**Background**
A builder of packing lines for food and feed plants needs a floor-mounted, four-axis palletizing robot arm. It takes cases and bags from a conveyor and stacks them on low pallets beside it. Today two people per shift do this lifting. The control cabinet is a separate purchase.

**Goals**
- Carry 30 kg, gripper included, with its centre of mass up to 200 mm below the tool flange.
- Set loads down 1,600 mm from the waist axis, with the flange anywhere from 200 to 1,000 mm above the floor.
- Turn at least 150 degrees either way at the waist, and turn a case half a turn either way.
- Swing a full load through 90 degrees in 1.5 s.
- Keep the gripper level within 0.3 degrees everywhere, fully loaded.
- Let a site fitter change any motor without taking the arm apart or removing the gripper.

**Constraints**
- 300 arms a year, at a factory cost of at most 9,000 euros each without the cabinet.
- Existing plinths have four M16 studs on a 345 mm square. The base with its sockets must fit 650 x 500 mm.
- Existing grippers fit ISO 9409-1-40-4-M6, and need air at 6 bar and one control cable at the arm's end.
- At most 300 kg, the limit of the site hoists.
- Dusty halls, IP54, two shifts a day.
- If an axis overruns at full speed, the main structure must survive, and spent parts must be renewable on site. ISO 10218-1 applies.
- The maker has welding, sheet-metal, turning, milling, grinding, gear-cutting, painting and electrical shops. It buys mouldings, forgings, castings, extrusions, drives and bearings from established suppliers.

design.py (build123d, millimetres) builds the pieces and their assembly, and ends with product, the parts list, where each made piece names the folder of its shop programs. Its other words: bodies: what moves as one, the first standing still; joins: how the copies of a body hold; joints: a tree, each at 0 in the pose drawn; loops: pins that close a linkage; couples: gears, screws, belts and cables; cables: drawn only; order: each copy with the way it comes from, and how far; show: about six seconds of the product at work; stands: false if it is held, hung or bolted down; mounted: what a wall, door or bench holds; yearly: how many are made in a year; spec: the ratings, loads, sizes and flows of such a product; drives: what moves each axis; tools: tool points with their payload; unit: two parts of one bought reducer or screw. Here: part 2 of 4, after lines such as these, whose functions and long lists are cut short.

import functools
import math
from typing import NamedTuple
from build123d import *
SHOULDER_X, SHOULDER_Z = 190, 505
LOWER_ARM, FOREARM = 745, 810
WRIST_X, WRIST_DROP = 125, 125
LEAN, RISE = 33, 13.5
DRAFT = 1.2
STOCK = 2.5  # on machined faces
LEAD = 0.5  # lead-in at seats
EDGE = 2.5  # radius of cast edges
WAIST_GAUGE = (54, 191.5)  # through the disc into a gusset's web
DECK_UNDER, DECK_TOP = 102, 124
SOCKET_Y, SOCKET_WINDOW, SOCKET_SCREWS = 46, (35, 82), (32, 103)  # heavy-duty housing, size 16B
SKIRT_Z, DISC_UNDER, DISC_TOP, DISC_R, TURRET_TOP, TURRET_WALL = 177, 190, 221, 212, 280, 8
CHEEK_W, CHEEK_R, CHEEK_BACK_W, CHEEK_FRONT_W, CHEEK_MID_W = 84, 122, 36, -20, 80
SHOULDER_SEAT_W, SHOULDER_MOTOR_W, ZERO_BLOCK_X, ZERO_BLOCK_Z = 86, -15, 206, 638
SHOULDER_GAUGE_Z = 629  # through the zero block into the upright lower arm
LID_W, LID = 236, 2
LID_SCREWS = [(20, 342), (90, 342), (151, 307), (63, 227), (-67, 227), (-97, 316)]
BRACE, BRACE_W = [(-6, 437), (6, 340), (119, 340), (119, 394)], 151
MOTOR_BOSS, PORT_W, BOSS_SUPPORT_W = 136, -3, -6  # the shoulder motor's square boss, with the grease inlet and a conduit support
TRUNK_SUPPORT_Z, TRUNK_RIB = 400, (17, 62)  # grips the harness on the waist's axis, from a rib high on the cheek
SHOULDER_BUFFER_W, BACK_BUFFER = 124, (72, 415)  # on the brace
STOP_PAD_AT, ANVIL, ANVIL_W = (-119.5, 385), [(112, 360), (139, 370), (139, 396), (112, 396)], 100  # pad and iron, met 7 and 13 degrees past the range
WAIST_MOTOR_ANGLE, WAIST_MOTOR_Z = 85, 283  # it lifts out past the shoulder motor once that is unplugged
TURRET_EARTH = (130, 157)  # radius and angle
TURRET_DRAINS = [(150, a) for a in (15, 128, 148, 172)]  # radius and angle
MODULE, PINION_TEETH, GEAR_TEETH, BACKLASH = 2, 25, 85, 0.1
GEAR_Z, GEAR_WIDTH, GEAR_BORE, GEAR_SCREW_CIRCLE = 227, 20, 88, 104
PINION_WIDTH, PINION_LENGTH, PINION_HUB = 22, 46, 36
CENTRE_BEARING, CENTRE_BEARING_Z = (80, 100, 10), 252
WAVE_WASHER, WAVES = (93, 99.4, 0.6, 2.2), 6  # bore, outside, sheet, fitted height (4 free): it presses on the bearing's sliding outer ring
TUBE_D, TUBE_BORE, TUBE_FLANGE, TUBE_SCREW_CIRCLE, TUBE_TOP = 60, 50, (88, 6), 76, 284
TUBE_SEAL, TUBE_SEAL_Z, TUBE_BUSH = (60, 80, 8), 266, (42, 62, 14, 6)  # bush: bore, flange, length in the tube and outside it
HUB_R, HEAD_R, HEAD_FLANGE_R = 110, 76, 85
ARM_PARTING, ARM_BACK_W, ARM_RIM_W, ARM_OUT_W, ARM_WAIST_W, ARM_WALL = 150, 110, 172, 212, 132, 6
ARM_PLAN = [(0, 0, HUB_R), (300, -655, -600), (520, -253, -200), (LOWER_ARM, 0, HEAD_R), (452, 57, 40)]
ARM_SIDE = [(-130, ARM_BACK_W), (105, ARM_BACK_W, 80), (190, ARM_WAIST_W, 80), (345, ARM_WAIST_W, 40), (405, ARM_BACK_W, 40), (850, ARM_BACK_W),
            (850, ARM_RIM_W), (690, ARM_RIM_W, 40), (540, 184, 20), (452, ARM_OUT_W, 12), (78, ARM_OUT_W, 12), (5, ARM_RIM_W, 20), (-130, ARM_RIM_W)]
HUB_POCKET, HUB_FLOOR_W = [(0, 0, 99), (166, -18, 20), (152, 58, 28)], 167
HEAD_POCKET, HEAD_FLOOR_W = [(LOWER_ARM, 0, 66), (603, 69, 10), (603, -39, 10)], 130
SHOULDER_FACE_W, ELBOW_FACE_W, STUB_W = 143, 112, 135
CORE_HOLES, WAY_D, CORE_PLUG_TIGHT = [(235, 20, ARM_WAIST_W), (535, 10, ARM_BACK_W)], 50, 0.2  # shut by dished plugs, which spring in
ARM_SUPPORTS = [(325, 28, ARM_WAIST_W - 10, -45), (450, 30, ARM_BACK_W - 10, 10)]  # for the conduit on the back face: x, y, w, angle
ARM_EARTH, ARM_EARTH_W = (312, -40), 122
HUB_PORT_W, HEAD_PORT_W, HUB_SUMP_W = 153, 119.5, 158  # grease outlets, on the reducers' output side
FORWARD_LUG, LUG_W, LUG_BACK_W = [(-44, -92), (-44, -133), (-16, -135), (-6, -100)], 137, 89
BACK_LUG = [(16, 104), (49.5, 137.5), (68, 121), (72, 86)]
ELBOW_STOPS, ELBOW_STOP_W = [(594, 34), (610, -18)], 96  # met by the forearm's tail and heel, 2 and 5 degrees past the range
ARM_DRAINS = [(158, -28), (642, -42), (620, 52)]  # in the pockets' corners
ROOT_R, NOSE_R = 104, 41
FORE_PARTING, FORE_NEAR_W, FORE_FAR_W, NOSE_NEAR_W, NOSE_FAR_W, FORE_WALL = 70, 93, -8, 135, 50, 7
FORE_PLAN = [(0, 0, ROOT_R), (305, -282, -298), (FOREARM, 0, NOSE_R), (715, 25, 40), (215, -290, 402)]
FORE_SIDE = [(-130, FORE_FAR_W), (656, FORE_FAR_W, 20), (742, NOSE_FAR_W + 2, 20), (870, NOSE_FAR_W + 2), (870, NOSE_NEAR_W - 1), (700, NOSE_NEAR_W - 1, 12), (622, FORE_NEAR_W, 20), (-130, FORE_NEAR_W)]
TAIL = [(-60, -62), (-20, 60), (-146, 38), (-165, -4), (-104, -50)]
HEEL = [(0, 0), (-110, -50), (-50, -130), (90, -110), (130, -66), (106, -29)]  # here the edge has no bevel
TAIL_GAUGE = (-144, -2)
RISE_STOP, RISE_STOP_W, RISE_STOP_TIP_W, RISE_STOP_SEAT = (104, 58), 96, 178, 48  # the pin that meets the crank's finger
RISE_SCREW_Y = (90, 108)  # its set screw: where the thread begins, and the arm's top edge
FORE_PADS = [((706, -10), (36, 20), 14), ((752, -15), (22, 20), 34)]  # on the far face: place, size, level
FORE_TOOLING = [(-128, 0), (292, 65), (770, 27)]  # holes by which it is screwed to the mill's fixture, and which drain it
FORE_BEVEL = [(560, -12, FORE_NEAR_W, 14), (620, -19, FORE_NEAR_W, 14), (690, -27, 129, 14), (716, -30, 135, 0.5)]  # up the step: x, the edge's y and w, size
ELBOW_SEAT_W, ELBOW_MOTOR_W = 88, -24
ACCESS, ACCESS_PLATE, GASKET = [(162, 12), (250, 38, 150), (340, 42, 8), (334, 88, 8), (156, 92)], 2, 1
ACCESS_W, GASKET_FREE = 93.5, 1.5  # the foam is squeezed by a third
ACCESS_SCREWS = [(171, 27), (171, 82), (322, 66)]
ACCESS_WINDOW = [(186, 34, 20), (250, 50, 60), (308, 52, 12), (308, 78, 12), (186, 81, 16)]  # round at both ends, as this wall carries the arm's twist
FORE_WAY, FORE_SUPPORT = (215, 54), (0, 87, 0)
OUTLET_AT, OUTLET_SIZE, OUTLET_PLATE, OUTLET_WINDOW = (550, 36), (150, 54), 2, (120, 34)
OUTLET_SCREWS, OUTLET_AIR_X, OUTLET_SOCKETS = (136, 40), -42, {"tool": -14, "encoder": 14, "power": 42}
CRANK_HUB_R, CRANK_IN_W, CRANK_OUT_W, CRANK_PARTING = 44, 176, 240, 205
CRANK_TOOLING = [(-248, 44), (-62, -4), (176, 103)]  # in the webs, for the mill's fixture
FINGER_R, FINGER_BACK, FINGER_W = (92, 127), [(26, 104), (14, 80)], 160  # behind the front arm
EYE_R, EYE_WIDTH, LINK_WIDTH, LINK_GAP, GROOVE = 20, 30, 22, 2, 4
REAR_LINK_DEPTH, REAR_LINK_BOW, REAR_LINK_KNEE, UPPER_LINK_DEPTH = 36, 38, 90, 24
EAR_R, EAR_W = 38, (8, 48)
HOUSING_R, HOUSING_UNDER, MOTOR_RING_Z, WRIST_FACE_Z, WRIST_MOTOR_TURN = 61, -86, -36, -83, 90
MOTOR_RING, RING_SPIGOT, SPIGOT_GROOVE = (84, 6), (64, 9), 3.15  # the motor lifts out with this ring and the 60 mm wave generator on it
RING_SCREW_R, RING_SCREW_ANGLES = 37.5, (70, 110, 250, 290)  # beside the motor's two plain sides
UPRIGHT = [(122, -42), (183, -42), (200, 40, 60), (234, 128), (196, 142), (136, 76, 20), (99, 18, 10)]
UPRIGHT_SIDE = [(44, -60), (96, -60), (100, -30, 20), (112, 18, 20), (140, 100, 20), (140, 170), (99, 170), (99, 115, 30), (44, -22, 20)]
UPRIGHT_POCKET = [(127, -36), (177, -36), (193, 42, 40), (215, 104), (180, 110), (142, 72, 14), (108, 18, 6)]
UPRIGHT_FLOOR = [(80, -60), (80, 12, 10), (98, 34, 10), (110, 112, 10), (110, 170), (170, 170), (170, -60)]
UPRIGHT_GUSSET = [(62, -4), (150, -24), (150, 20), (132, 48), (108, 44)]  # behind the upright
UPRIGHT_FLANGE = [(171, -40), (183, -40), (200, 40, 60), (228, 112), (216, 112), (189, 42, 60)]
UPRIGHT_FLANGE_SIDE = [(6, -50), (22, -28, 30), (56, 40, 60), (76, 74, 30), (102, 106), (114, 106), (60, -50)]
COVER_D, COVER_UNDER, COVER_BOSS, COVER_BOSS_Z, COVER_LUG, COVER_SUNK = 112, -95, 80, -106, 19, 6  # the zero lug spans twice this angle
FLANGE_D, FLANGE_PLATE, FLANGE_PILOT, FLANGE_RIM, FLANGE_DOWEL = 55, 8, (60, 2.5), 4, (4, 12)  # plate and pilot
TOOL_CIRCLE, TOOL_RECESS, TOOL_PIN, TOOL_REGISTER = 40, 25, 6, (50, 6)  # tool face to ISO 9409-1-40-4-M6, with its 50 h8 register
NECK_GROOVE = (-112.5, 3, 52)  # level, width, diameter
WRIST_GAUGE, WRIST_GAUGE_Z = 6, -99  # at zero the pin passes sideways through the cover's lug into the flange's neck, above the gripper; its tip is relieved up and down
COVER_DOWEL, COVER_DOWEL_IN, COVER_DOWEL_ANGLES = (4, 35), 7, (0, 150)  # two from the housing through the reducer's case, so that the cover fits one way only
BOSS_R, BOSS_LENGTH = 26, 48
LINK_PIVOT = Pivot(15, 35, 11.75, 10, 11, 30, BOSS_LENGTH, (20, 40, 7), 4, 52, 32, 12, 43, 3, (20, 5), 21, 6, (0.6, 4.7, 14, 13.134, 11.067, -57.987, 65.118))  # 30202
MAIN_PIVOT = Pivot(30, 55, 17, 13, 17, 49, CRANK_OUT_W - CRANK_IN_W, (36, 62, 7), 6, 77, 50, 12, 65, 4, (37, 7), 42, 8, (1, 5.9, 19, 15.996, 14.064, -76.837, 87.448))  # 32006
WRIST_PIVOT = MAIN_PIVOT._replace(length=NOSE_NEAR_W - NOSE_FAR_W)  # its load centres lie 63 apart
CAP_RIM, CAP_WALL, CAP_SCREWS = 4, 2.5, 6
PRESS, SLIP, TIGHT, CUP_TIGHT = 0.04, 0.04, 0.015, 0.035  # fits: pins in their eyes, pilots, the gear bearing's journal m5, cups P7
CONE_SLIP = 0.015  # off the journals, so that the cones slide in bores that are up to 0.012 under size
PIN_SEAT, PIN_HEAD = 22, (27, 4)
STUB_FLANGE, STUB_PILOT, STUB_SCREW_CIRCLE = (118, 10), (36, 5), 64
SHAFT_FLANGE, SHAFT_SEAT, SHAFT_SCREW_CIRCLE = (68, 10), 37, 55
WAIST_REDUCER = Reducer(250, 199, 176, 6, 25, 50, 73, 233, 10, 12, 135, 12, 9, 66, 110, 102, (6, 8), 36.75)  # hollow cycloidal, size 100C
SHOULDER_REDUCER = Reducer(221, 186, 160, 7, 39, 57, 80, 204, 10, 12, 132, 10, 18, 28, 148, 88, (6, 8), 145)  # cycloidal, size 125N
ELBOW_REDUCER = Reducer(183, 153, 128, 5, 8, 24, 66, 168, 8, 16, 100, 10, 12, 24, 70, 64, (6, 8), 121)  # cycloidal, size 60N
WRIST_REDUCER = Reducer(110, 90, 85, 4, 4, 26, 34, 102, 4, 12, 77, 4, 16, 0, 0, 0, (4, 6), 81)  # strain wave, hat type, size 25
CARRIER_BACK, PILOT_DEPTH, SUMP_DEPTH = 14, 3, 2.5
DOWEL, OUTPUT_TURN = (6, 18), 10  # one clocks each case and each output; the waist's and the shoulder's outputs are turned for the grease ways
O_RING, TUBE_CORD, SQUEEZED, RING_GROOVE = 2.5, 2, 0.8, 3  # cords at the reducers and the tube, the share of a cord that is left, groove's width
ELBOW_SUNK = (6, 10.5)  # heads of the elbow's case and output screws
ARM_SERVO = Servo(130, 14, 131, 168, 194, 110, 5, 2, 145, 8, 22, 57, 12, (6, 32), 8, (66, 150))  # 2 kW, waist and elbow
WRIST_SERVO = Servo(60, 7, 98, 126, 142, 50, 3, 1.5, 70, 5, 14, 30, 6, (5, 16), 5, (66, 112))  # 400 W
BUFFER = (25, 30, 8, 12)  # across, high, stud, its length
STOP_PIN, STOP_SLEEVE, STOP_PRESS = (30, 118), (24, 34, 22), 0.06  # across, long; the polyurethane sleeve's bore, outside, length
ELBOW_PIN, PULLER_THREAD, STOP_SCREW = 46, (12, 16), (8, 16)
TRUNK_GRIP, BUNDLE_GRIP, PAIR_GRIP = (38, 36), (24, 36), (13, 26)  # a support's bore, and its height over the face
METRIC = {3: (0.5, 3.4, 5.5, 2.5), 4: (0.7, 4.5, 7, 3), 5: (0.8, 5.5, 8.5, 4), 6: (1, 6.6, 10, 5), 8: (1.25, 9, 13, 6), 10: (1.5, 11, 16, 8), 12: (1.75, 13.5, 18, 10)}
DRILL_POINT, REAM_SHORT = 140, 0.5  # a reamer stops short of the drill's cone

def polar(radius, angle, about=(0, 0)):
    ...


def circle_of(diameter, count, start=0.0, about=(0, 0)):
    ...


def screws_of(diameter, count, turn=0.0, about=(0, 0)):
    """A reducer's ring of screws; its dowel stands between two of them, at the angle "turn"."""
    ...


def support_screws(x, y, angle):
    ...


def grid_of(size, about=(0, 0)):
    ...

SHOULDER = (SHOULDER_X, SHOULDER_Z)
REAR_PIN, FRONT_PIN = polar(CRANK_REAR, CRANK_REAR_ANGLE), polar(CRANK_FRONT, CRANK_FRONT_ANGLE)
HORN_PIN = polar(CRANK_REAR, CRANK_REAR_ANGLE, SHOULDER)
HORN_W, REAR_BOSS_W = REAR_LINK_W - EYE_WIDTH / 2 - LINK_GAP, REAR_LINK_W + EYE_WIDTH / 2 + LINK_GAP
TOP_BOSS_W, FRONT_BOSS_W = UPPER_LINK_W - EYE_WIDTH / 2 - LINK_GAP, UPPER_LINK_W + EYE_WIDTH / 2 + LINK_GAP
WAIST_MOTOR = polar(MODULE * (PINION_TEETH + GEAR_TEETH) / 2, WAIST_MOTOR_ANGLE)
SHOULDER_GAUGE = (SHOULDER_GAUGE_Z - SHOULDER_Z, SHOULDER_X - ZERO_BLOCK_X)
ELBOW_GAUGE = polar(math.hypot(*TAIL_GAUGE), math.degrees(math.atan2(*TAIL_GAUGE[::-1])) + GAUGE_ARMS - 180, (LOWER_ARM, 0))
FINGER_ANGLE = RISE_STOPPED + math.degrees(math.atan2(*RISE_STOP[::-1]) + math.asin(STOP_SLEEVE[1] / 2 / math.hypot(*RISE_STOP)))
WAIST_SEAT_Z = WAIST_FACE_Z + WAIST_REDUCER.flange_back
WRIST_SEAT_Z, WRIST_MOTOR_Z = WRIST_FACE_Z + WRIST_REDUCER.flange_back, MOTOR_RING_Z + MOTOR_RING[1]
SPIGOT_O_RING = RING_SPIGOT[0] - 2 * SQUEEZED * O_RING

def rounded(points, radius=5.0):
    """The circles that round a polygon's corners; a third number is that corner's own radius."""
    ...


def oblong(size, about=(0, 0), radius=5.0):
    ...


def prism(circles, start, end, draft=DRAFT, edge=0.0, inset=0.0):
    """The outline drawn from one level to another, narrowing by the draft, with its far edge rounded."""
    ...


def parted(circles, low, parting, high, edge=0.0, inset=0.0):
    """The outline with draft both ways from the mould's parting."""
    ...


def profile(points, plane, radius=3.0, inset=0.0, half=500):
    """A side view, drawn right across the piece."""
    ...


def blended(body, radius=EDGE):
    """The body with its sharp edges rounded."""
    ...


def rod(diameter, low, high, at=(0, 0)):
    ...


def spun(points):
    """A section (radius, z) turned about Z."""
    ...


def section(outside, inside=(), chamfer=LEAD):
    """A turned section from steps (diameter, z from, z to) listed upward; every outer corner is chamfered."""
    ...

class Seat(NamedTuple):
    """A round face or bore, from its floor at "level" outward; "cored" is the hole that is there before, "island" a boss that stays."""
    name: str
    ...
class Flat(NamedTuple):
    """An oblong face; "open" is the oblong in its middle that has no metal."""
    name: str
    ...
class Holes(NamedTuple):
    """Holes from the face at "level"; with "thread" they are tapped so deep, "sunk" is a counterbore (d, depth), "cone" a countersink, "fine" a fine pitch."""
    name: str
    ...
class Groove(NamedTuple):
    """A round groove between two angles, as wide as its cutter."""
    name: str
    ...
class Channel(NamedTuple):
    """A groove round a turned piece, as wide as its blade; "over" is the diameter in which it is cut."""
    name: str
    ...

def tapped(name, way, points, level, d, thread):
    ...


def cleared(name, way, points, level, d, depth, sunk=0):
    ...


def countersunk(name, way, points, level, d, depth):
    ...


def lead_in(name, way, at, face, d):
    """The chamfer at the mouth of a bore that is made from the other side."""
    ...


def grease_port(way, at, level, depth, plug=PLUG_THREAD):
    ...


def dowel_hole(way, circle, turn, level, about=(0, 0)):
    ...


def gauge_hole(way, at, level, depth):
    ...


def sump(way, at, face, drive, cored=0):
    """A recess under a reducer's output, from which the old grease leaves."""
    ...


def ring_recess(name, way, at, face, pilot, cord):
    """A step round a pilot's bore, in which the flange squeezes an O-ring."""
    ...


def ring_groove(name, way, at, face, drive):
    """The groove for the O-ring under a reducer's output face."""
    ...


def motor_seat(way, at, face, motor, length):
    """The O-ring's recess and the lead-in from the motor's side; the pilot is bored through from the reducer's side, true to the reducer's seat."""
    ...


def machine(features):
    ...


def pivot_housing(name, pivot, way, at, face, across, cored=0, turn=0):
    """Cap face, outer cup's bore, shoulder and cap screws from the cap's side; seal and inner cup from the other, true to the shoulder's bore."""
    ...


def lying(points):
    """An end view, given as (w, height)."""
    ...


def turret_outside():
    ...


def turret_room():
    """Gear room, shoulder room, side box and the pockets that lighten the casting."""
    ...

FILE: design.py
def turret_machining():
    waist, shoulder, motor, boss = WAIST_REDUCER, SHOULDER_REDUCER, ARM_SERVO, MOTOR_BOSS / 2 - 0.2
    bearing_top, seal_top = CENTRE_BEARING_Z + CENTRE_BEARING[2] + WAVE_WASHER[3], TUBE_SEAL_Z + TUBE_SEAL[2]
    return [Seat("waist reducer face", "-Z", (0, 0), WAIST_SEAT_Z, waist.flange + 8, cored=waist.body - 8),
            Seat("waist reducer pilot", "-Z", (0, 0), WAIST_SEAT_Z + 25, waist.body + SLIP, 25, waist.body - 8, True, lead=2 * LEAD),
            Seat("centre gear bearing", "-Z", (0, 0), bearing_top, CENTRE_BEARING[1] + SLIP / 2, bearing_top - CENTRE_BEARING_Z + 2, 72, True),
            Seat("tube seal", "-Z", (0, 0), seal_top + 1, TUBE_SEAL[1], seal_top + 1 - bearing_top, 62, True),
            tapped("waist reducer screws", "-Z", screws_of(waist.case_circle, waist.case_count, WAIST_MOTOR_ANGLE), WAIST_SEAT_Z, waist.case_screw, 18),
            dowel_hole("-Z", waist.case_circle, WAIST_MOTOR_ANGLE, WAIST_SEAT_Z),
            gauge_hole("-Z", WAIST_GAUGE, DISC_UNDER, DISC_TOP - DISC_UNDER + 2),
            Holes("drain holes", "+Z", [polar(*at) for at in TURRET_DRAINS], TURRET_TOP, 8, 12),
            Flat("zero block", "+Z", (ZERO_BLOCK_X, -65), ZERO_BLOCK_Z, (52, 66)),
            Seat("waist motor face", "+Z", WAIST_MOTOR, WAIST_MOTOR_Z, 172, cored=72),
            ring_recess("waist motor ring", "+Z", WAIST_MOTOR, WAIST_MOTOR_Z, motor.pilot, motor.cord)._replace(cored=72),
            Seat("waist motor pilot", "+Z", WAIST_MOTOR, WAIST_MOTOR_Z - 6, motor.pilot + SLIP, 6 - SQUEEZED * motor.cord, 72, True),
            tapped("waist motor screws", "+Z", circle_of(motor.circle, 4, WAIST_MOTOR_ANGLE + 45, WAIST_MOTOR), WAIST_MOTOR_Z, motor.screw, 16),
            Seat("earth face", "+Z", polar(*TURRET_EARTH), WAIST_MOTOR_Z, 24),
            tapped("earth screw", "+Z", [polar(*TURRET_EARTH)], WAIST_MOTOR_Z, 5, 9),
            grease_port("+Z", polar(80, 165), TURRET_TOP, 14),
            Seat("shoulder reducer face", "-Y", SHOULDER, -SHOULDER_SEAT_W, 2 * CHEEK_R - 4, cored=shoulder.body - 8),
            Seat("shoulder reducer pilot", "-Y", SHOULDER, 24 - SHOULDER_SEAT_W, shoulder.body + SLIP, 24, shoulder.body - 8, True, lead=2 * LEAD),
            dowel_hole("-Y", shoulder.case_circle, 0, -SHOULDER_SEAT_W, SHOULDER),
            gauge_hole("-Y", (ZERO_BLOCK_X, SHOULDER_GAUGE_Z), -CHEEK_W - 3, 47),
            Seat("horn face", "-Y", HORN_PIN, -HORN_W, 2 * BOSS_R + 6),
            Flat("lid face", "-Y", (27, 285), -LID_W, (276, 142), open=(130, 66)),
            tapped("lid screws", "-Y", LID_SCREWS, -LID_W, 4, 8),
            Seat("screw face", "+Y", SHOULDER, -CHEEK_BACK_W, 224, island=180),
            cleared("shoulder reducer screws", "+Y", screws_of(shoulder.case_circle, shoulder.case_count, 0, SHOULDER), -CHEEK_BACK_W, shoulder.case_screw, 52),
            Seat("shoulder motor face", "+Y", SHOULDER, -SHOULDER_MOTOR_W, 184, cored=100),
            *motor_seat("+Y", SHOULDER, -SHOULDER_MOTOR_W, motor, 30),
            tapped("shoulder motor screws", "+Y", circle_of(motor.circle, 4, 45, SHOULDER), -SHOULDER_MOTOR_W, motor.screw, 18),
            *pivot_housing("horn", LINK_PIVOT, "+Y", HORN_PIN, BOSS_LENGTH - HORN_W, 2 * BOSS_R + 4),
            tapped("support screws", "+Y", support_screws(0, TRUNK_SUPPORT_Z, 90), -TRUNK_GRIP[1], 6, 12),
            grease_port("+Z", (SHOULDER_X, -PORT_W), SHOULDER_Z + boss, 19),
            tapped("support screws", "-X", support_screws(-BOSS_SUPPORT_W, SHOULDER_Z, 90), SHOULDER_X - boss - 0.2, 6, 10),
            tapped("pad screw", "+X", [STOP_PAD_AT], BRACE[-1][0] + 0.3, 6, 14),
            tapped("buffer stud", "+Z", [(BACK_BUFFER[0], -SHOULDER_BUFFER_W)], BACK_BUFFER[1], BUFFER[2], BUFFER[3] + 2)]


def make_turret():
    with BuildPart() as turret:
        add(turret_outside())
        add(turret_room(), mode=Mode.SUBTRACT)
        machine(turret_machining())
    return turret.part


# ---- Lower arm: a cored box between the shoulder hub and the elbow head
@functools.cache
def lower_arm_outside():
    head = (LOWER_ARM, 0)
    bevel = [(300, -655, 600), (-10, -170, 50), (0, -400, 50), (560, -400, 50), (520, -253, 200)]
    with BuildPart() as arm:
        add(blended(parted(ARM_PLAN, ARM_BACK_W - 5, ARM_PARTING, ARM_OUT_W + 5) & profile(ARM_SIDE, Plane.XZ), 3))
        add(prism(bevel, ARM_OUT_W - 17, ARM_OUT_W + 2, -61, inset=2), mode=Mode.SUBTRACT)  # long bevel on the front edge
        add(prism(HUB_POCKET, ARM_OUT_W + 1, HUB_FLOOR_W, 2, 3, -1), mode=Mode.SUBTRACT)
        add(prism(rounded([(102, -62), (196, -36), (196, 92), (88, 96)], 8), HUB_FLOOR_W - 2, HUB_FLOOR_W + 5, 40))
        add(prism(HEAD_POCKET, ARM_OUT_W, HEAD_FLOOR_W, 2, 4, -2), mode=Mode.SUBTRACT)
        scoop = prism(rounded([(440, -22), (540, -36), (640, -47), (640, 76), (440, 88)]), ARM_OUT_W + 2, 160, 2)
        add(scoop & profile([(448, ARM_OUT_W + 1), (536, 175, 15), (660, 168), (660, 230), (448, 230)], Plane.XZ), mode=Mode.SUBTRACT)
        add(prism([(*head, STUB_FLANGE[0] / 2 + 1)], HEAD_FLOOR_W - 1, STUB_W + STOCK))
        add(prism([(*head, HEAD_FLANGE_R)], 128, ELBOW_FACE_W - PILOT_DEPTH - STOCK) + prism([(*head, HEAD_FLANGE_R)], 128, 129.5))
        add(prism(rounded(BACK_LUG, 3), ARM_BACK_W + 1, LUG_W, edge=2))  # stop lugs
        add(parted(rounded(FORWARD_LUG, 3), LUG_BACK_W, ARM_BACK_W + 5, LUG_W, 2) - rod(SHOULDER_REDUCER.flange + 5, LUG_BACK_W - 1, ARM_BACK_W + 2))
        add([prism([(*at, 12)], w + 14, w - STOCK) for x, y, w, angle in ARM_SUPPORTS for at in support_screws(x, y, angle)])  # bosses
        add([prism([(*at, 21)], ARM_BACK_W + 2, ELBOW_STOP_W - STOCK) for at in ELBOW_STOPS])
        add(prism([(*SHOULDER_GAUGE, 12)], ARM_BACK_W + 8, ARM_BACK_W - 1))
        add(prism([(*ARM_EARTH, 11)], ARM_WAIST_W + 2, ARM_EARTH_W - STOCK))
        add(prism([(0, 0, SHOULDER_REDUCER.body / 2 + 6)], ARM_BACK_W - 1, SHOULDER_FACE_W - PILOT_DEPTH - 2, 2, 2), mode=Mode.SUBTRACT)  # recess for the reducer
    return arm.part


@functools.cache
def lower_arm_room():
    """The hollow of the arm."""
    side = [(125, 122), (190, 138, 40), (348, 138, 40), (408, 116, 40), (574, 116), (574, 166), (534, 169), (446, 206), (200, 206), (196, 160), (125, 160)]
    with BuildPart() as room:
        add(prism(ARM_PLAN, 100, 220, 0, inset=ARM_WALL + 1))
        add(profile(side, Plane.XZ, 4), mode=Mode.INTERSECT)
        add(profile([(-100, 165), (-48, 190), (-18, 207), (-18, 240), (-100, 240)], Plane.YZ, half=900), mode=Mode.SUBTRACT)
        add([prism([(x, y, WAY_D / 2 - 2)], ARM_PARTING, 85) for x, y, _ in CORE_HOLES])
        add(rod(24, ARM_BACK_W, ARM_WAIST_W, SHOULDER_GAUGE), mode=Mode.SUBTRACT)
    return room.part

def lower_arm_machining():
    shoulder, elbow, head = SHOULDER_REDUCER, ELBOW_REDUCER, (LOWER_ARM, 0)
    way_r = elbow.sump / 2 - 6
    return [*[Holes("drain hole", "+Z", [at], w, 8, depth) for at, w, depth in zip(ARM_DRAINS, (HUB_FLOOR_W + 5, HEAD_FLOOR_W, HEAD_FLOOR_W), (52, 22, 22))],
            Seat("hub floor", "-Z", (0, 0), SHOULDER_FACE_W - PILOT_DEPTH, shoulder.body + 5),
            Seat("shoulder reducer seat", "-Z", (0, 0), SHOULDER_FACE_W, shoulder.output + SLIP, PILOT_DEPTH, fit=True),
            Seat("sump", "-Z", (0, 0), HUB_SUMP_W, shoulder.sump, HUB_SUMP_W - SHOULDER_FACE_W),
            ring_groove("shoulder output ring", "-Z", (0, 0), SHOULDER_FACE_W, shoulder),
            tapped("shoulder reducer screws", "-Z", screws_of(shoulder.out_circle, shoulder.out_count, OUTPUT_TURN), SHOULDER_FACE_W, shoulder.out_screw, 17),
            dowel_hole("-Z", shoulder.out_circle, OUTPUT_TURN, SHOULDER_FACE_W),
            grease_port("+Y", (0, HUB_PORT_W), HUB_R, 15),
            Holes("grease drilling", "+Y", [(0, HUB_PORT_W)], HUB_R, 6, HUB_R + 2 - shoulder.sump / 2),
            Seat("head face", "-Z", head, ELBOW_FACE_W - PILOT_DEPTH, 2 * HEAD_FLANGE_R + 4),
            Seat("elbow reducer seat", "-Z", head, ELBOW_FACE_W, elbow.output + SLIP, PILOT_DEPTH, fit=True),
            ring_groove("elbow output ring", "-Z", head, ELBOW_FACE_W, elbow),
            sump("-Z", head, ELBOW_FACE_W, elbow),
            dowel_hole("-Z", elbow.out_circle, 0, ELBOW_FACE_W, head),
            Holes("grease way", "-Z", [(LOWER_ARM, way_r)], ELBOW_FACE_W + SUMP_DEPTH, 8, 7),
            grease_port("+Y", (LOWER_ARM, HEAD_PORT_W), HEAD_FLANGE_R - 0.2, 15),
            Holes("grease drilling", "+Y", [(LOWER_ARM, HEAD_PORT_W)], HEAD_FLANGE_R - 0.2, 6, HEAD_FLANGE_R - way_r),
            gauge_hole("-Z", SHOULDER_GAUGE, ARM_BACK_W - 1, 14),
            gauge_hole("-Z", ELBOW_GAUGE, ARM_BACK_W, 22),
            *[Seat("core hole", "-Z", (x, y), w + 10, WAY_D, 10, WAY_D - 8, True) for x, y, w in CORE_HOLES],
            *[Seat("boss face", "-Z", at, w, 28) for x, y, w, angle in ARM_SUPPORTS for at in support_screws(x, y, angle)],
            *[tapped("support screws", "-Z", support_screws(x, y, angle), w, 6, 12) for x, y, w, angle in ARM_SUPPORTS],
            Seat("earth face", "-Z", ARM_EARTH, ARM_EARTH_W, 26),
            tapped("earth screw", "-Z", [ARM_EARTH], ARM_EARTH_W, 5, 9),
            *[Seat("stop boss", "-Z", at, ELBOW_STOP_W, 46, 11) for at in ELBOW_STOPS],
            Holes("stop pins", "-Z", ELBOW_STOPS, ELBOW_STOP_W, STOP_SLEEVE[0], ELBOW_PIN - STOP_SLEEVE[2] + 2 * REAM_SHORT, reamed=True),
            Seat("stub face", "+Z", head, STUB_W, STUB_FLANGE[0] + 3),
            Seat("stub pilot", "+Z", head, STUB_W - STUB_PILOT[1] - 1, STUB_PILOT[0], STUB_PILOT[1] + 1, fit=True),
            cleared("elbow reducer screws", "+Z", screws_of(elbow.out_circle, elbow.out_count, 0, head), STUB_W, elbow.out_screw, STUB_W - ELBOW_FACE_W + 2, ELBOW_SUNK[1]),
            tapped("stub screws", "+Z", circle_of(STUB_SCREW_CIRCLE, 6, 0, head), STUB_W, 8, 13)]


def make_lower_arm():
    with BuildPart() as arm:
        add(lower_arm_outside())
        add(lower_arm_room(), mode=Mode.SUBTRACT)
        machine(lower_arm_machining())
    return arm.part


# ---- Forearm: an arched, cored box from the elbow drum to the nose, which steps aside for the wrist's ear
@functools.cache
def forearm_outside():
    nose = (FOREARM, 0)
    bevels = profile([(-140, 70), (570, 70), (630, 102), (-140, 102)], Plane.XZ) - prism(FORE_PLAN, FORE_NEAR_W - 15, FORE_NEAR_W + 12, 48, inset=-2) - prism(FORE_PLAN, FORE_NEAR_W - 15, 60, 0, inset=-2)
    with BuildPart() as arm:
        add(blended(parted(FORE_PLAN, FORE_FAR_W - 5, FORE_PARTING, NOSE_NEAR_W + 5) & profile(FORE_SIDE, Plane.XZ)))
        add(bevels - prism(rounded(HEEL, 3), 60, 110, 0), mode=Mode.SUBTRACT)
        add(Solid.make_loft([Wire.make_polygon([(x, y - 4, w - size - 4), (x, y + size + 4, w + 4), (x, y - 4, w + 4)]) for x, y, w, size in FORE_BEVEL], ruled=True), mode=Mode.SUBTRACT)
        add(prism([(-12, 0, ROOT_R + 14)], FORE_NEAR_W + 1, ELBOW_SEAT_W + 2, 40), mode=Mode.SUBTRACT)  # scallop round the elbow
        add(parted(rounded(TAIL, 6), 24, FORE_PARTING, ELBOW_SEAT_W, EDGE))  # stop lug
        add(prism(rounded([(-108, -35), (-108, 33), (-140, 28), (-154, -2)], 7), 23, 78, 2, 3), mode=Mode.SUBTRACT)
        add(prism([(0, 0, ROOT_R - 2)], FORE_FAR_W + 2, ELBOW_MOTOR_W - STOCK))
        add(prism([(*RISE_STOP, 22)], FORE_NEAR_W - 6, RISE_STOP_W + STOCK))
        add([prism(oblong(size, at, 6), NOSE_FAR_W + 6, w, edge=EDGE) for at, size, w in FORE_PADS])
        add(parted([(*nose, NOSE_R - 2)], NOSE_FAR_W - STOCK, FORE_PARTING, NOSE_NEAR_W + STOCK))
        add(prism(rounded(ACCESS), FORE_NEAR_W - 14, ACCESS_W + STOCK, inset=-0.5))  # seat of the access plate
        add(prism([(*FORE_WAY, 33)], FORE_FAR_W + 2, FORE_FAR_W - 1 - STOCK))  # bosses for the harness
        add(prism(oblong(OUTLET_SIZE, OUTLET_AT), FORE_FAR_W + 2, FORE_FAR_W - 1 - STOCK))
    return arm.part


@functools.cache
def forearm_room():
    """Grease room at the elbow and the harness way through the arm."""
    near, far = FORE_NEAR_W - FORE_WALL, FORE_FAR_W + FORE_WALL
    with BuildPart() as room:
        add(prism(FORE_PLAN, near - 11, far, 0, inset=FORE_WALL + 1) + prism(FORE_PLAN, near - 11, near, 48, inset=FORE_WALL + 1))
        add(profile([(60, -20), (628, -20), (736, 57), (736, 100), (60, 100)], Plane.XZ), mode=Mode.INTERSECT)
        add(prism(FORE_PLAN, 50, 140, 0, inset=FORE_WALL + 2) & profile([(600, 62), (756, 62), (756, 126), (702, 126), (600, 71)], Plane.XZ))
        add(rod(2 * ROOT_R - 16, -30, 150), mode=Mode.SUBTRACT)
        add(prism([(*RISE_STOP, 27), (RISE_STOP[0] - 10, RISE_SCREW_Y[1], 22)], RISE_STOP_W - RISE_STOP_SEAT - FORE_WALL, 150, 0), mode=Mode.SUBTRACT)  # solid round the stop pin
        add(rod(56, 62, 150, (102, -48)), mode=Mode.SUBTRACT)  # and in the heel
        add(prism(rounded(ACCESS_WINDOW), FORE_PARTING, FORE_NEAR_W + 25))
        add(prism([(*FORE_WAY, WAY_D / 2 - 2)], 10, -35))
        add(prism(oblong(OUTLET_WINDOW, OUTLET_AT, 12), 10, -35))
        add(parted([(FOREARM, 0, 21)], 25, FORE_PARTING, 160))
        add(spun([(0, -50), (51.5, -50), (52, -4), (76, 4), (76, 38), (73.5, 42), (73.5, 90), (73, 115), (0, 115)]))
    return room.part


def forearm_machining():
    elbow, motor, nose, boss = ELBOW_REDUCER, ARM_SERVO, (FOREARM, 0), FORE_FAR_W - 1
    return [Seat("reducer face", "+Z", (0, 0), ELBOW_SEAT_W, elbow.flange + 10, cored=elbow.body - 8),
            Seat("reducer pilot", "+Z", (0, 0), ELBOW_SEAT_W - 45, elbow.body + SLIP, 45, elbow.body - 8, True, lead=2 * LEAD),
            tapped("reducer screws", "+Z", screws_of(elbow.case_circle, elbow.case_count), ELBOW_SEAT_W, elbow.case_screw, 17),
            dowel_hole("+Z", elbow.case_circle, 0, ELBOW_SEAT_W),
            gauge_hole("+Z", TAIL_GAUGE, ELBOW_SEAT_W, 12),
            Seat("stop boss", "+Z", RISE_STOP, RISE_STOP_W, 48),
            Seat("stop pin", "+Z", RISE_STOP, RISE_STOP_W - RISE_STOP_SEAT, STOP_PIN[0], RISE_STOP_SEAT, fit=True),
            Holes("stop screw way", "+Y", [(RISE_STOP[0], FORE_PARTING)], RISE_SCREW_Y[1], METRIC[STOP_SCREW[0]][1], RISE_SCREW_Y[1] - RISE_SCREW_Y[0]),
            tapped("stop screw", "+Y", [(RISE_STOP[0], FORE_PARTING)], RISE_SCREW_Y[0], STOP_SCREW[0], STOP_SCREW[1] + 3),
            Seat("nose face", "-Z", nose, NOSE_FAR_W, 2 * NOSE_R, cored=38),
            *pivot_housing("wrist", WRIST_PIVOT, "+Z", nose, NOSE_NEAR_W, 2 * NOSE_R, 38, -RISE),
            Flat("access face", "+Z", (248, 52), ACCESS_W, (196, 92)),
            tapped("access plate screws", "+Z", ACCESS_SCREWS, ACCESS_W, 4, 9),
            Seat("motor face", "-Z", (0, 0), ELBOW_MOTOR_W, 2 * ROOT_R + 2, cored=100),
            *motor_seat("-Z", (0, 0), ELBOW_MOTOR_W, motor, 22),
            tapped("motor screws", "-Z", circle_of(motor.circle, 4, 45), ELBOW_MOTOR_W, motor.screw, 18),
            tapped("support screws", "-Z", support_screws(*FORE_SUPPORT), ELBOW_MOTOR_W, 6, 12),
            Seat("harness boss", "-Z", FORE_WAY, boss, 70, cored=WAY_D - 8),
            Seat("harness way", "-Z", FORE_WAY, boss + 10, WAY_D, 10, WAY_D - 8),
            Flat("outlet face", "-Z", OUTLET_AT, boss, (OUTLET_SIZE[0] + 8, OUTLET_SIZE[1] + 8), open=(72, 20)),
            tapped("outlet screws", "-Z", grid_of(OUTLET_SCREWS, OUTLET_AT), boss, 4, 10),
            *[Holes("tooling hole", "-Z", [at], w, 7, depth) for at, w, depth in zip(FORE_TOOLING, (78, FORE_FAR_W, NOSE_FAR_W + 2), (12, 12, 84))],
            grease_port("+Y", (0, 28), ROOT_R - 0.5, 32)]


def make_forearm():
    with BuildPart() as arm:
        add(forearm_outside())
        add(forearm_room(), mode=Mode.SUBTRACT)
        machine(forearm_machining())
    return arm.part


# ---- Bell crank: two I-section arms, cranked to meet their links
@functools.cache
def crank_casting():
    plan = [(0, 0, CRANK_HUB_R - 1), (118, 67, 40), (*FRONT_PIN, BOSS_R - 1), (98, 162, -60), (-78, 251, -200), (*REAR_PIN, BOSS_R - 1)]
    outer = [(-340, 294), (-272, 294, 20), (-52, 237, 20), (85, 237, 20), (140, 224, 20), (260, 224)]
    inner = [(260, 182), (140, 182, 20), (-52, 190, 20), (-272, 252, 20), (-340, 252)]
    web_out = [(-340, 277), (-272, 277, 20), (-52, 218, 20), (-20, 210, 20), (260, 210)]
    web_in = [(260, 203), (-20, 203, 20), (-52, 211, 20), (-272, 270, 20), (-340, 270)]
    pockets = [rounded([(-264, 28), (-52, -24), (-46, 24, 30), (-8, 44, 3), (-8, 53, 3), (-70, 44, 150), (-264, 62)], 4),
               rounded([(56, -4), (136, 43, 30), (194, 96), (178, 125), (134, 99, 30), (10, 62, 3), (10, 48, 3), (42, 30, 30)], 4)]
    pads = (((0, 0, CRANK_PARTING), CRANK_HUB_R, 10), ((*FRONT_PIN, CRANK_PARTING), BOSS_R, 40), ((*REAR_PIN, 275), BOSS_R + 1, -25))
    finger = [polar(r, FINGER_ANGLE) for r in FINGER_R]
    with BuildPart() as crank:
        add(parted(plan, CRANK_IN_W, CRANK_PARTING, 300))
        add(profile(outer + inner, Plane.XZ), mode=Mode.INTERSECT)
        for pocket in pockets:
            add(prism(pocket, 205, 300, -DRAFT, inset=1) & profile(web_out + [(260, 320), (-340, 320)], Plane.XZ), mode=Mode.SUBTRACT)
            add(prism(pocket, 280, 170, -DRAFT, inset=1.5) & profile(web_in + [(-340, 160), (260, 160)], Plane.XZ), mode=Mode.SUBTRACT)
        add(parted([(0, 0, CRANK_HUB_R)], CRANK_IN_W - STOCK, CRANK_PARTING, CRANK_OUT_W + STOCK))
        add(parted([(*FRONT_PIN, BOSS_R + 0.5)], FRONT_BOSS_W - STOCK, CRANK_PARTING, FRONT_BOSS_W + BOSS_LENGTH + STOCK))
        add(prism([(*REAR_PIN, BOSS_R + 1)], REAR_BOSS_W - STOCK, REAR_BOSS_W + BOSS_LENGTH + STOCK))
        add(parted(rounded([(-36, 54), (24, 70), (8, 102), (-38, 88)], 3), 196, CRANK_PARTING, 222, 2))  # zero lug
        add([Pos(*at) * Rot(0, 0, turn) * Plane.XZ.location * prism([(0, 0, 9)], r - 6, r + 3, 10, 1.5) for at, r, turn in pads])  # small pads on the bosses
        add(prism(rounded([(8, 56), (74, 80), finger[1], *FINGER_BACK], 3), CRANK_PARTING, RISE_STOP_TIP_W + 3, inset=-0.5))  # the stop finger and its root
        add(prism(rounded([*finger, *FINGER_BACK], 3), RISE_STOP_TIP_W + 4, FINGER_W, edge=2, inset=-0.3))
    return crank.part


def crank_room():
    return parted([(0, 0, 21)], CRANK_IN_W - 25, CRANK_PARTING, CRANK_OUT_W + 25)


def crank_machining():
    ends = (("rear", REAR_PIN, REAR_BOSS_W), ("front", FRONT_PIN, FRONT_BOSS_W))
    return [*[Holes("tooling hole", "+Z", [at], w, 6, 14) for at, w in zip(CRANK_TOOLING, (272, 222, 210))],
            Seat("hub inner face", "-Z", (0, 0), CRANK_IN_W, 2 * CRANK_HUB_R + 4, cored=38),
            *[Seat(f"{name} inner face", "-Z", at, w, 2 * BOSS_R + 6) for name, at, w in ends],
            *pivot_housing("hub", MAIN_PIVOT, "+Z", (0, 0), CRANK_OUT_W, 2 * CRANK_HUB_R + 4, 38),
            *[cut for name, at, w in ends for cut in pivot_housing(name, LINK_PIVOT, "+Z", at, w + BOSS_LENGTH, 2 * BOSS_R + 6)]]


def make_bell_crank():
    with BuildPart() as crank:
        add(crank_casting())
        add(crank_room(), mode=Mode.SUBTRACT)
        machine(crank_machining())
    return crank.part


# ---- Levelling links: grooved bars with a pin in each eye
def link_casting(length, bar, groove, eye=((0, 0, EYE_R),)):
    with BuildPart() as link:
        add(parted(bar, -LINK_WIDTH / 2, 0, LINK_WIDTH / 2, 2))
        add([prism(groove, side * (LINK_WIDTH / 2 + 1), side * (LINK_WIDTH / 2 - GROOVE), 15, 2) for side in (-1, 1)], mode=Mode.SUBTRACT)
        add([parted([(x + dx, y, r) for dx, y, r in eye], -EYE_WIDTH / 2 - STOCK, 0, EYE_WIDTH / 2 + STOCK) for x in (0, length)])
    return link.part


def bowed(half, start):
    slope = REAR_LINK_BOW / REAR_LINK_KNEE
    upright, shift = half * math.hypot(1, slope), half * math.tan(math.atan(slope) / 2)
    sides = [[(start, start * slope + s * upright), (REAR_LINK_KNEE - s * shift, REAR_LINK_BOW + s * half, 20)] for s in (-1, 1)]
    sides = [side + [(LOWER_ARM - x, *rest) for x, *rest in side[::-1]] for side in sides]
    return rounded(sides[0] + sides[1][::-1], 4)


@functools.cache
def rear_link_casting():
    eye = [(0, 0, EYE_R), (-5, 3 - EYE_R, 3), (5, 3 - EYE_R, 3)]  # a narrow flat for the vises
    return link_casting(LOWER_ARM, bowed(REAR_LINK_DEPTH / 2, 2), bowed(REAR_LINK_DEPTH / 2 - 5, 26), eye)


@functools.cache
def upper_link_casting():
    middle = (FOREARM / 2, 0)
    return link_casting(FOREARM, oblong((FOREARM, UPPER_LINK_DEPTH), middle, 4), oblong((FOREARM - 56, UPPER_LINK_DEPTH - 11), middle))


def link_machining(length, at_crank):
    """The two pins point opposite ways, each with its head sunk in the eye; the one at the crank points outward."""
    half, cuts = EYE_WIDTH / 2, []
    for way, out, x in (("+Z", 1, length - at_crank), ("-Z", -1, at_crank)):
        cuts += [*[Seat("eye face", way, (at, 0), out * half, 2 * EYE_R + 4) for at in (0, length)],
                 Seat("pin head", way, (x, 0), out * (half - PIN_HEAD[1]), PIN_HEAD[0] + 0.5, PIN_HEAD[1]), lead_in("pin lead-in", way, (x, 0), out * (half - PIN_HEAD[1]), PIN_SEAT)]
    return cuts + [Holes("pin seats", "+Z", [(0, 0), (length, 0)], half, PIN_SEAT, EYE_WIDTH + 4, reamed=True)]


def make_rear_link():
    with BuildPart() as link:
        add(rear_link_casting())
        machine(link_machining(LOWER_ARM, LOWER_ARM))
    return link.part


def make_upper_link():
    with BuildPart() as link:
        add(upper_link_casting())
        machine(link_machining(FOREARM, 0))
    return link.part


# ---- Wrist body: ear on the wrist shaft, gear housing, and the upright that the upper link holds
UPRIGHT_AXIS = Plane((WRIST_X, 0, 0), x_dir=(1, 0, 0), z_dir=(0, 1, 0))


@functools.cache
def wrist_casting():
    floor = prism(rounded(UPRIGHT_POCKET, 4), 60, 150, -DRAFT) & lying(UPRIGHT_FLOOR)
    with BuildPart() as wrist:
        add(blended(prism(rounded(UPRIGHT, 5), 30, 150, 1, inset=-1.2) & lying(UPRIGHT_SIDE)))
        add(prism(rounded(UPRIGHT_FLANGE, 4), 115, 0, 1, inset=-0.8) & lying(UPRIGHT_FLANGE_SIDE))
        add(floor, mode=Mode.SUBTRACT)
        add(prism([(146, 42, 8), (176, 42, 8)], 92, 108, edge=2))  # pad in the pocket
        add(prism([(203, 112, 3.5), (186, 66, 3.5)], 100, 145) & lying([(95, 55), (102, 60), (138, 104), (138, 125), (95, 125)]))
        add(prism([(*FRONT_PIN, BOSS_R + 1)], TOP_BOSS_W - BOSS_LENGTH - STOCK, TOP_BOSS_W + STOCK))
        add(prism(rounded([(54, 16), (60, -20), (82, -56), (104, -66), (118, -57), (170, -57), (180, -34), (110, -20), (100, 10), (72, 8)], 4), 44.5, 66, edge=2))
        add(prism(rounded([(76, -34), (84, -55), (169, -56), (178, -34)], 4), 20, 46))
        add(prism(rounded(UPRIGHT_GUSSET, 6), 79, 45, edge=2))
        add(prism([(0, 0, EAR_R - 1), (76, -82, 10), (98, -78, 6), (60, 4, 8)], EAR_W[0] + 2, EAR_W[1] - 1, edge=2))
        add(prism([(0, 0, EAR_R)], EAR_W[0] - STOCK, EAR_W[1] + STOCK))
        add(UPRIGHT_AXIS * prism([(0, 0, HOUSING_R)], HOUSING_UNDER - STOCK, MOTOR_RING_Z + STOCK, 0, 5))
        add(prism(oblong((27, 34), (WRIST_X + 3, -71), 3), 40, HOUSING_R + 3, edge=2))  # pad on the housing
        add([Plane.YZ * prism(oblong((40, 9), (-65, w), 3), WRIST_X + 45, WRIST_X + HOUSING_R + 5, edge=2) for w in (-11, 14)])  # zero lugs
        add(Plane.YZ * prism(oblong((8, 25), (-49.5, 1.5), 3), WRIST_X + 45, WRIST_X + HOUSING_R + 4.5, edge=2))  # and the bridge between them
    return wrist.part


def wrist_room():
    return UPRIGHT_AXIS * spun([(0, -110), (52.5, -110), (52.5, WRIST_SEAT_Z - STOCK), (42.5, WRIST_SEAT_Z - STOCK), (42.5, -50.5), (29, -50.5), (29, -10), (0, -10)])


def wrist_machining():
    drive, axis, spigot = WRIST_REDUCER, (WRIST_X, 0), RING_SPIGOT[0]
    return [Seat("ear inner face", "+Z", (0, 0), EAR_W[1], 2 * NOSE_R + 2),
            Seat("top boss face", "+Z", FRONT_PIN, TOP_BOSS_W, 2 * BOSS_R + 6),
            Seat("ear outer face", "-Z", (0, 0), EAR_W[0], 2 * EAR_R + 4),
            Seat("wrist shaft bore", "-Z", (0, 0), EAR_W[1] + 1, SHAFT_SEAT, EAR_W[1] + 1 - EAR_W[0], fit=True),
            tapped("wrist shaft screws", "-Z", circle_of(SHAFT_SCREW_CIRCLE, 6, 30), EAR_W[0], 6, 15),
            *pivot_housing("top", LINK_PIVOT, "-Z", FRONT_PIN, TOP_BOSS_W - BOSS_LENGTH, 2 * BOSS_R + 4),
            Seat("housing rim", "-Y", axis, HOUSING_UNDER, 2 * HOUSING_R + 14, 8, 102),
            Seat("reducer face", "-Y", axis, WRIST_SEAT_Z, drive.flange + 0.5, WRIST_SEAT_Z - HOUSING_UNDER, 82),
            Seat("reducer pilot", "-Y", axis, WRIST_SEAT_Z + 9, drive.body + SLIP, 9, spigot - 8, True, lead=2 * LEAD),
            tapped("reducer screws", "-Y", screws_of(drive.case_circle, drive.case_count, 0, axis), WRIST_SEAT_Z, drive.case_screw, 10),
            Holes("cover dowels", "-Y", [polar(drive.case_circle / 2, -angle, axis) for angle in COVER_DOWEL_ANGLES], WRIST_SEAT_Z, COVER_DOWEL[0], COVER_DOWEL_IN + REAM_SHORT, reamed=True),
            Seat("ring face", "+Y", axis, MOTOR_RING_Z, MOTOR_RING[0] + 2, 8, spigot - 8),
            Seat("ring lead-in", "+Y", axis, MOTOR_RING_Z - 2, spigot, 2, spigot, True, lead=2 * LEAD),
            Seat("ring bore", "-Y", axis, MOTOR_RING_Z, spigot, 12, spigot - 8, True, lead=0),
            tapped("ring screws", "+Y", [polar(RING_SCREW_R, angle, axis) for angle in RING_SCREW_ANGLES], MOTOR_RING_Z, 4, 7.5)]


def make_wrist_body():
    with BuildPart() as wrist:
        add(wrist_casting())
        add(wrist_room(), mode=Mode.SUBTRACT)
        machine(wrist_machining())
    return wrist.part


# ---- Turned pieces: each has its section, and the holes that follow
def turned(points, holes=()):
    with BuildPart() as piece:
        with BuildSketch(Plane.XZ):
            Polygon(*points, align=None)
        revolve(axis=Axis.Z)
        machine(holes)
    return piece.part


def end_thread(pivot, level):
    return [tapped("end screw", "+Z", [(0, 0)], level, pivot.end_screw, 2 * pivot.end_screw + 4)]


def journal(pivot, face):
    """Where a pivot's journal begins and ends, under a cap face at that level."""
    inner, outer = pivot.seats
    return face + inner - pivot.width, face + outer + pivot.width - 0.5


def with_stock(steps, grinding):
    return [(d + 2 * grinding, low, high) for d, low, high in steps]


def cap_section(pivot):
    return section([(pivot.outer - CUP_TIGHT - SLIP, -pivot.spigot, 0), (pivot.cap, 0, CAP_RIM), (pivot.dome, CAP_RIM, pivot.rise)],
                   [(pivot.dome - 2 * CAP_WALL, -pivot.spigot, pivot.rise - CAP_WALL), (0, pivot.rise - CAP_WALL, pivot.rise)], 0.8)


def cap_holes(pivot):
    return [countersunk("screws", "+Z", circle_of(pivot.circle, CAP_SCREWS, 30), CAP_RIM, pivot.screw, CAP_RIM + 0.5)]


def spacer_section(pivot, grinding=0.0):
    ends = (-grinding, pivot.spacer + grinding)
    return section([(pivot.washer[0], *ends)], [(pivot.bore + 0.2, *ends)], 0.3 + grinding)


def washer_section(pivot):
    return section([(pivot.washer[0], 0, pivot.washer[1])], [(METRIC[pivot.end_screw][1], 0, pivot.washer[1])], 0.3)


def make_link_cap():
    return turned(cap_section(LINK_PIVOT), cap_holes(LINK_PIVOT))


def make_main_cap():
    return turned(cap_section(MAIN_PIVOT), cap_holes(MAIN_PIVOT))


def make_link_spacer():
    return turned(spacer_section(LINK_PIVOT))


def make_main_spacer():
    return turned(spacer_section(MAIN_PIVOT))


def make_wrist_spacer():
    return turned(spacer_section(WRIST_PIVOT))


def make_link_washer():
    return turned(washer_section(LINK_PIVOT))


def make_clamp_washer():
    return turned(washer_section(MAIN_PIVOT))


def link_pin_seats():
    """Drawn under the cap face at z = 0: press seat, seal track, journal."""
    eye, (start, end) = -BOSS_LENGTH - LINK_GAP, journal(LINK_PIVOT, 0)
    return [(PIN_SEAT + PRESS, eye - EYE_WIDTH + PIN_HEAD[1], eye), (LINK_PIVOT.seal[0], eye, start), (LINK_PIVOT.bore - CONE_SLIP, start, end)]


def link_pin_section(grinding=0.0):
    head = link_pin_seats()[0][1]
    return section([(PIN_HEAD[0], head - PIN_HEAD[1], head), *with_stock(link_pin_seats(), grinding)], chamfer=0.4)


def link_pin_holes():
    return end_thread(LINK_PIVOT, journal(LINK_PIVOT, 0)[1])


def make_link_pin():
    return turned(link_pin_section(), link_pin_holes())


def crank_stub_seats():
    """Seal track and journal."""
    start, end = journal(MAIN_PIVOT, CRANK_OUT_W - STUB_W)
    return [(MAIN_PIVOT.seal[0], CRANK_IN_W - LINK_GAP - STUB_W, start), (MAIN_PIVOT.bore - CONE_SLIP, start, end)]


def crank_stub_section(grinding=0.0):
    neck = crank_stub_seats()[0][1]
    return section([(STUB_PILOT[0] - SLIP, -STUB_PILOT[1], 0), (STUB_FLANGE[0], 0, STUB_FLANGE[1]), (42, STUB_FLANGE[1], neck), *with_stock(crank_stub_seats(), grinding)])


def crank_stub_holes():
    return [*end_thread(MAIN_PIVOT, journal(MAIN_PIVOT, CRANK_OUT_W - STUB_W)[1]), countersunk("screws", "+Z", circle_of(STUB_SCREW_CIRCLE, 6), STUB_FLANGE[1], 8, STUB_FLANGE[1] + 0.5)]


def make_crank_stub():
    return turned(crank_stub_section(), crank_stub_holes())


def wrist_shaft_seats():
    """Seat in the ear, seal track and journal."""
    start, end = journal(WRIST_PIVOT, NOSE_NEAR_W)
    return [(SHAFT_SEAT - SLIP, *EAR_W), (MAIN_PIVOT.seal[0], EAR_W[1], start), (MAIN_PIVOT.bore - CONE_SLIP, start, end)]


def wrist_shaft_section(grinding=0.0):
    return section([(SHAFT_FLANGE[0], EAR_W[0] - SHAFT_FLANGE[1], EAR_W[0]), *with_stock(wrist_shaft_seats(), grinding)])

def wrist_shaft_holes():
    """The harness support stands on the flange, so that the wrist's cables cross the joint on its axis."""
    face, thick = EAR_W[0] - SHAFT_FLANGE[1], SHAFT_FLANGE[1]
    return [*end_thread(MAIN_PIVOT, journal(WRIST_PIVOT, NOSE_NEAR_W)[1]), cleared("screws", "-Z", circle_of(SHAFT_SCREW_CIRCLE, 6, 30), face, 6, thick + 0.5),
            tapped("support screws", "-Z", support_screws(0, 0, 0), face, 6, thick + 2)]


def make_wrist_shaft():
    return turned(wrist_shaft_section(), wrist_shaft_holes())


TUBE_STEM = (TUBE_D - SLIP, 0, TUBE_TOP - DECK_UNDER)


def cable_tube_section(grinding=0.0):
    return section([(TUBE_FLANGE[0], -TUBE_FLANGE[1], 0), *with_stock([TUBE_STEM], grinding)], [(TUBE_BORE, -TUBE_FLANGE[1], TUBE_STEM[2])], 1)


def cable_tube_holes():
    return [cleared("screws", "-Z", circle_of(TUBE_SCREW_CIRCLE, 4, 45), -TUBE_FLANGE[1], 5, TUBE_FLANGE[1] + 0.5)]


def make_cable_tube():
    return turned(cable_tube_section(), cable_tube_holes())


def stop_pin_section():
    """Drawn from its tip, which carries the sleeve."""
    (across, length), (neck, _, sleeve) = STOP_PIN, STOP_SLEEVE
    return section([(across - SLIP, -length, -sleeve), (neck, -sleeve, 0)], chamfer=1)


def forearm_pin_section():
    """The neck runs from the socket's mouth to the tip."""
    neck = RISE_STOP_TIP_W - RISE_STOP_W
    return section([(STOP_PIN[0] - SLIP, -neck - RISE_STOP_SEAT, -neck), (STOP_SLEEVE[0], -neck, 0)], chamfer=1)


def elbow_pin_section():
    return section([(STOP_SLEEVE[0] + STOP_PRESS, -ELBOW_PIN, 0)], chamfer=1)


def elbow_pin_holes():
    return [tapped("puller thread", "+Z", [(0, 0)], 0, *PULLER_THREAD)]


def make_stop_pin():
    return turned(stop_pin_section())


def make_forearm_stop_pin():
    return turned(forearm_pin_section())


def make_elbow_stop_pin():
    return turned(elbow_pin_section(), elbow_pin_holes())


def motor_ring_section():
    """Drawn from its seat on the wrist body; the step in its bore takes the motor's O-ring."""
    (across, thick), (spigot, long), motor = MOTOR_RING, RING_SPIGOT, WRIST_SERVO
    step = thick - SQUEEZED * motor.cord
    return section([(spigot - SLIP, -long, 0), (across, 0, thick)], [(motor.pilot + SLIP, -long, step), (motor.pilot + 2 + 2 * motor.cord, step, thick)], 0.4)


def motor_ring_groove():
    return [Channel("O-ring groove", "-Z", -RING_SPIGOT[1] / 2, SPIGOT_GROOVE, SPIGOT_O_RING, RING_SPIGOT[0])]


def motor_ring_holes():
    thick, motor = MOTOR_RING[1], WRIST_SERVO
    return [cleared("screws", "+Z", [polar(RING_SCREW_R, angle) for angle in RING_SCREW_ANGLES], thick, 4, thick + 0.5),
            Holes("motor screws", "+Z", circle_of(motor.circle, 4, 45), thick, motor.screw, thick + 2.5, thick + 2)]


def make_motor_ring():
    return turned(motor_ring_section(), motor_ring_groove() + motor_ring_holes())


def wrist_cover_section():
    """Clamps the wrist reducer's case and hides the tool flange's screws."""
    drive = WRIST_REDUCER
    case, floor = WRIST_FACE_Z + drive.flange_front, WRIST_FACE_Z - FLANGE_PLATE - 1
    return section([(COVER_BOSS - 3, COVER_BOSS_Z, COVER_BOSS_Z + 1), (COVER_D, COVER_BOSS_Z + 1, HOUSING_UNDER - 0.3), (drive.flange, HOUSING_UNDER - 0.3, case)],
                   [(FLANGE_D + 2, COVER_BOSS_Z, floor), (drive.output + 3, floor, case)], 0.8)


def wrist_cover_holes():
    drive = WRIST_REDUCER
    return [Groove("step round the zero lug", "-Z", COVER_UNDER, COVER_BOSS / 2 + 9, 18, (90 + COVER_LUG, 450 - COVER_LUG), COVER_UNDER - COVER_BOSS_Z),
            cleared("screws", "-Z", screws_of(drive.case_circle, drive.case_count), COVER_UNDER, drive.case_screw, 17, COVER_SUNK),
            Holes("cover dowels", "-Z", [polar(drive.case_circle / 2, angle) for angle in COVER_DOWEL_ANGLES], COVER_UNDER, COVER_DOWEL[0], 18, reamed=True),
            Holes("gauge hole", "-Y", [(0, WRIST_GAUGE_Z)], -COVER_D / 2, WRIST_GAUGE, (COVER_D - FLANGE_D) / 2 + 1, reamed=True)]


def make_wrist_cover():
    return turned(wrist_cover_section(), wrist_cover_holes())


def tool_flange_section():
    face, (pilot, deep), (register, long) = WRIST_DROP + WRIST_FACE_Z, FLANGE_PILOT, TOOL_REGISTER
    return section([(pilot - SLIP, -deep, 0), (WRIST_REDUCER.output, 0, FLANGE_RIM), (WRIST_REDUCER.out_circle - 9, FLANGE_RIM, FLANGE_PLATE), (FLANGE_D, FLANGE_PLATE, face - long), (register - SLIP / 2, face - long, face)],
                   [(0, -deep, face - 6), (TOOL_RECESS, face - 6, face)])


def tool_flange_holes():
    drive, face = WRIST_REDUCER, WRIST_DROP + WRIST_FACE_Z
    return [tapped("tool screws", "+Z", circle_of(TOOL_CIRCLE, 4, 45), face, 6, 12),
            Holes("tool pin", "+Z", [(TOOL_CIRCLE / 2, 0)], face, TOOL_PIN, 8, reamed=True),
            cleared("screws", "+Z", screws_of(drive.out_circle, drive.out_count), FLANGE_RIM, drive.out_screw, FLANGE_RIM + 0.5),
            Holes("dowel", "+Z", [(drive.out_circle / 2, 0)], FLANGE_RIM, FLANGE_DOWEL[0], FLANGE_RIM + 1, reamed=True),
            Holes("gauge hole", "+X", [(0, WRIST_FACE_Z - WRIST_GAUGE_Z)], FLANGE_D / 2, WRIST_GAUGE, 8, reamed=True)]


def tool_flange_groove():
    level, width, d = NECK_GROOVE
    return [Channel("groove round the neck", "+Z", WRIST_FACE_Z - level, width, d, FLANGE_D)]


def make_tool_flange():
    return turned(tool_flange_section(), tool_flange_groove() + tool_flange_holes())


# ---- Waist gears
def tooth_gaps(teeth, width):
    """The gaps between involute teeth of 20 degrees; one tooth stands on +X."""
    pitch = MODULE * teeth / 2
    base, root, tip = pitch * math.cos(math.radians(20)), pitch - 1.25 * MODULE, pitch + MODULE + 0.1
    involute = lambda r: math.tan(math.acos(base / r)) - math.acos(base / r)
    half = lambda r: math.degrees((math.pi * MODULE / 2 + BACKLASH) / (2 * pitch) - involute(pitch) + involute(max(r, base)))
    start = max(root, base)
    radii = [start + (tip - start) * f for f in (0, 0.12, 0.35, 0.65, 1)]
    edges = [Edge.make_spline([Vector(*polar(r, s * half(r))) for r in radii]) for s in (-1, 1)]
    edges += [Edge.make_line(polar(root, s * half(root)), polar(start, s * half(root))) for s in (-1, 1) if start > root]
    edges += [Edge.make_three_point_arc(*(polar(r, s * half(r)) for s in (-1, 0, 1))) for r in (root, tip)]
    gap = Solid.extrude(Face(Wire(edges)), (0, 0, width))
    return [gap.rotate(Axis.Z, 360 * (k + 0.5) / teeth) for k in range(teeth)]


def keyway_top(motor):
    return motor.shaft / 2 + 0.47 * motor.key[0]


def keyed_bore(motor, low, high):
    return [rod(motor.shaft + SLIP / 2, low, high), Solid.make_box(keyway_top(motor), motor.key[0], high - low, Plane((0, -motor.key[0] / 2, low)))]


def centre_gear_holes():
    return [cleared("screws", "+Z", circle_of(GEAR_SCREW_CIRCLE, 6), GEAR_WIDTH, 6, GEAR_WIDTH + 1, 7)]


def centre_gear_section(grinding=0.0):
    return section([(MODULE * (GEAR_TEETH + 2), 0, GEAR_WIDTH)], [(GEAR_BORE + SLIP / 2 - 2 * grinding, 0, GEAR_WIDTH)])


def pinion_section(grinding=0.0):
    return section([(MODULE * (PINION_TEETH + 2), 0, PINION_WIDTH), (PINION_HUB, PINION_WIDTH, PINION_LENGTH)], [(ARM_SERVO.shaft + SLIP / 2 - 2 * grinding, 0, PINION_LENGTH)])


def make_centre_gear():
    with BuildPart() as gear:
        add(spun(centre_gear_section()))
        add(tooth_gaps(GEAR_TEETH, GEAR_WIDTH), mode=Mode.SUBTRACT)
        machine(centre_gear_holes())
    return gear.part


def make_waist_pinion():
    with BuildPart() as pinion:
        add(spun(pinion_section()))
        add(tooth_gaps(PINION_TEETH, PINION_WIDTH), mode=Mode.SUBTRACT)
        add(keyed_bore(ARM_SERVO, 0, PINION_LENGTH)[1], mode=Mode.SUBTRACT)
    return pinion.part


# ---- Plates cut by laser: an outline, windows, and holes (diameter, places)
def plate(thickness, edge, windows, holes):
    with BuildPart() as piece:
        add(prism(edge, 0, thickness, 0))
        for window in windows:
            add(prism(window, 0, thickness, 0), mode=Mode.SUBTRACT)
        for diameter, points in holes:
            with Locations(*points):
                Hole(diameter / 2)
    return piece.part


SOCKET_HOLES = [at for x in (-SOCKET_Y, SOCKET_Y) for at in grid_of(SOCKET_SCREWS, (x, 0))]
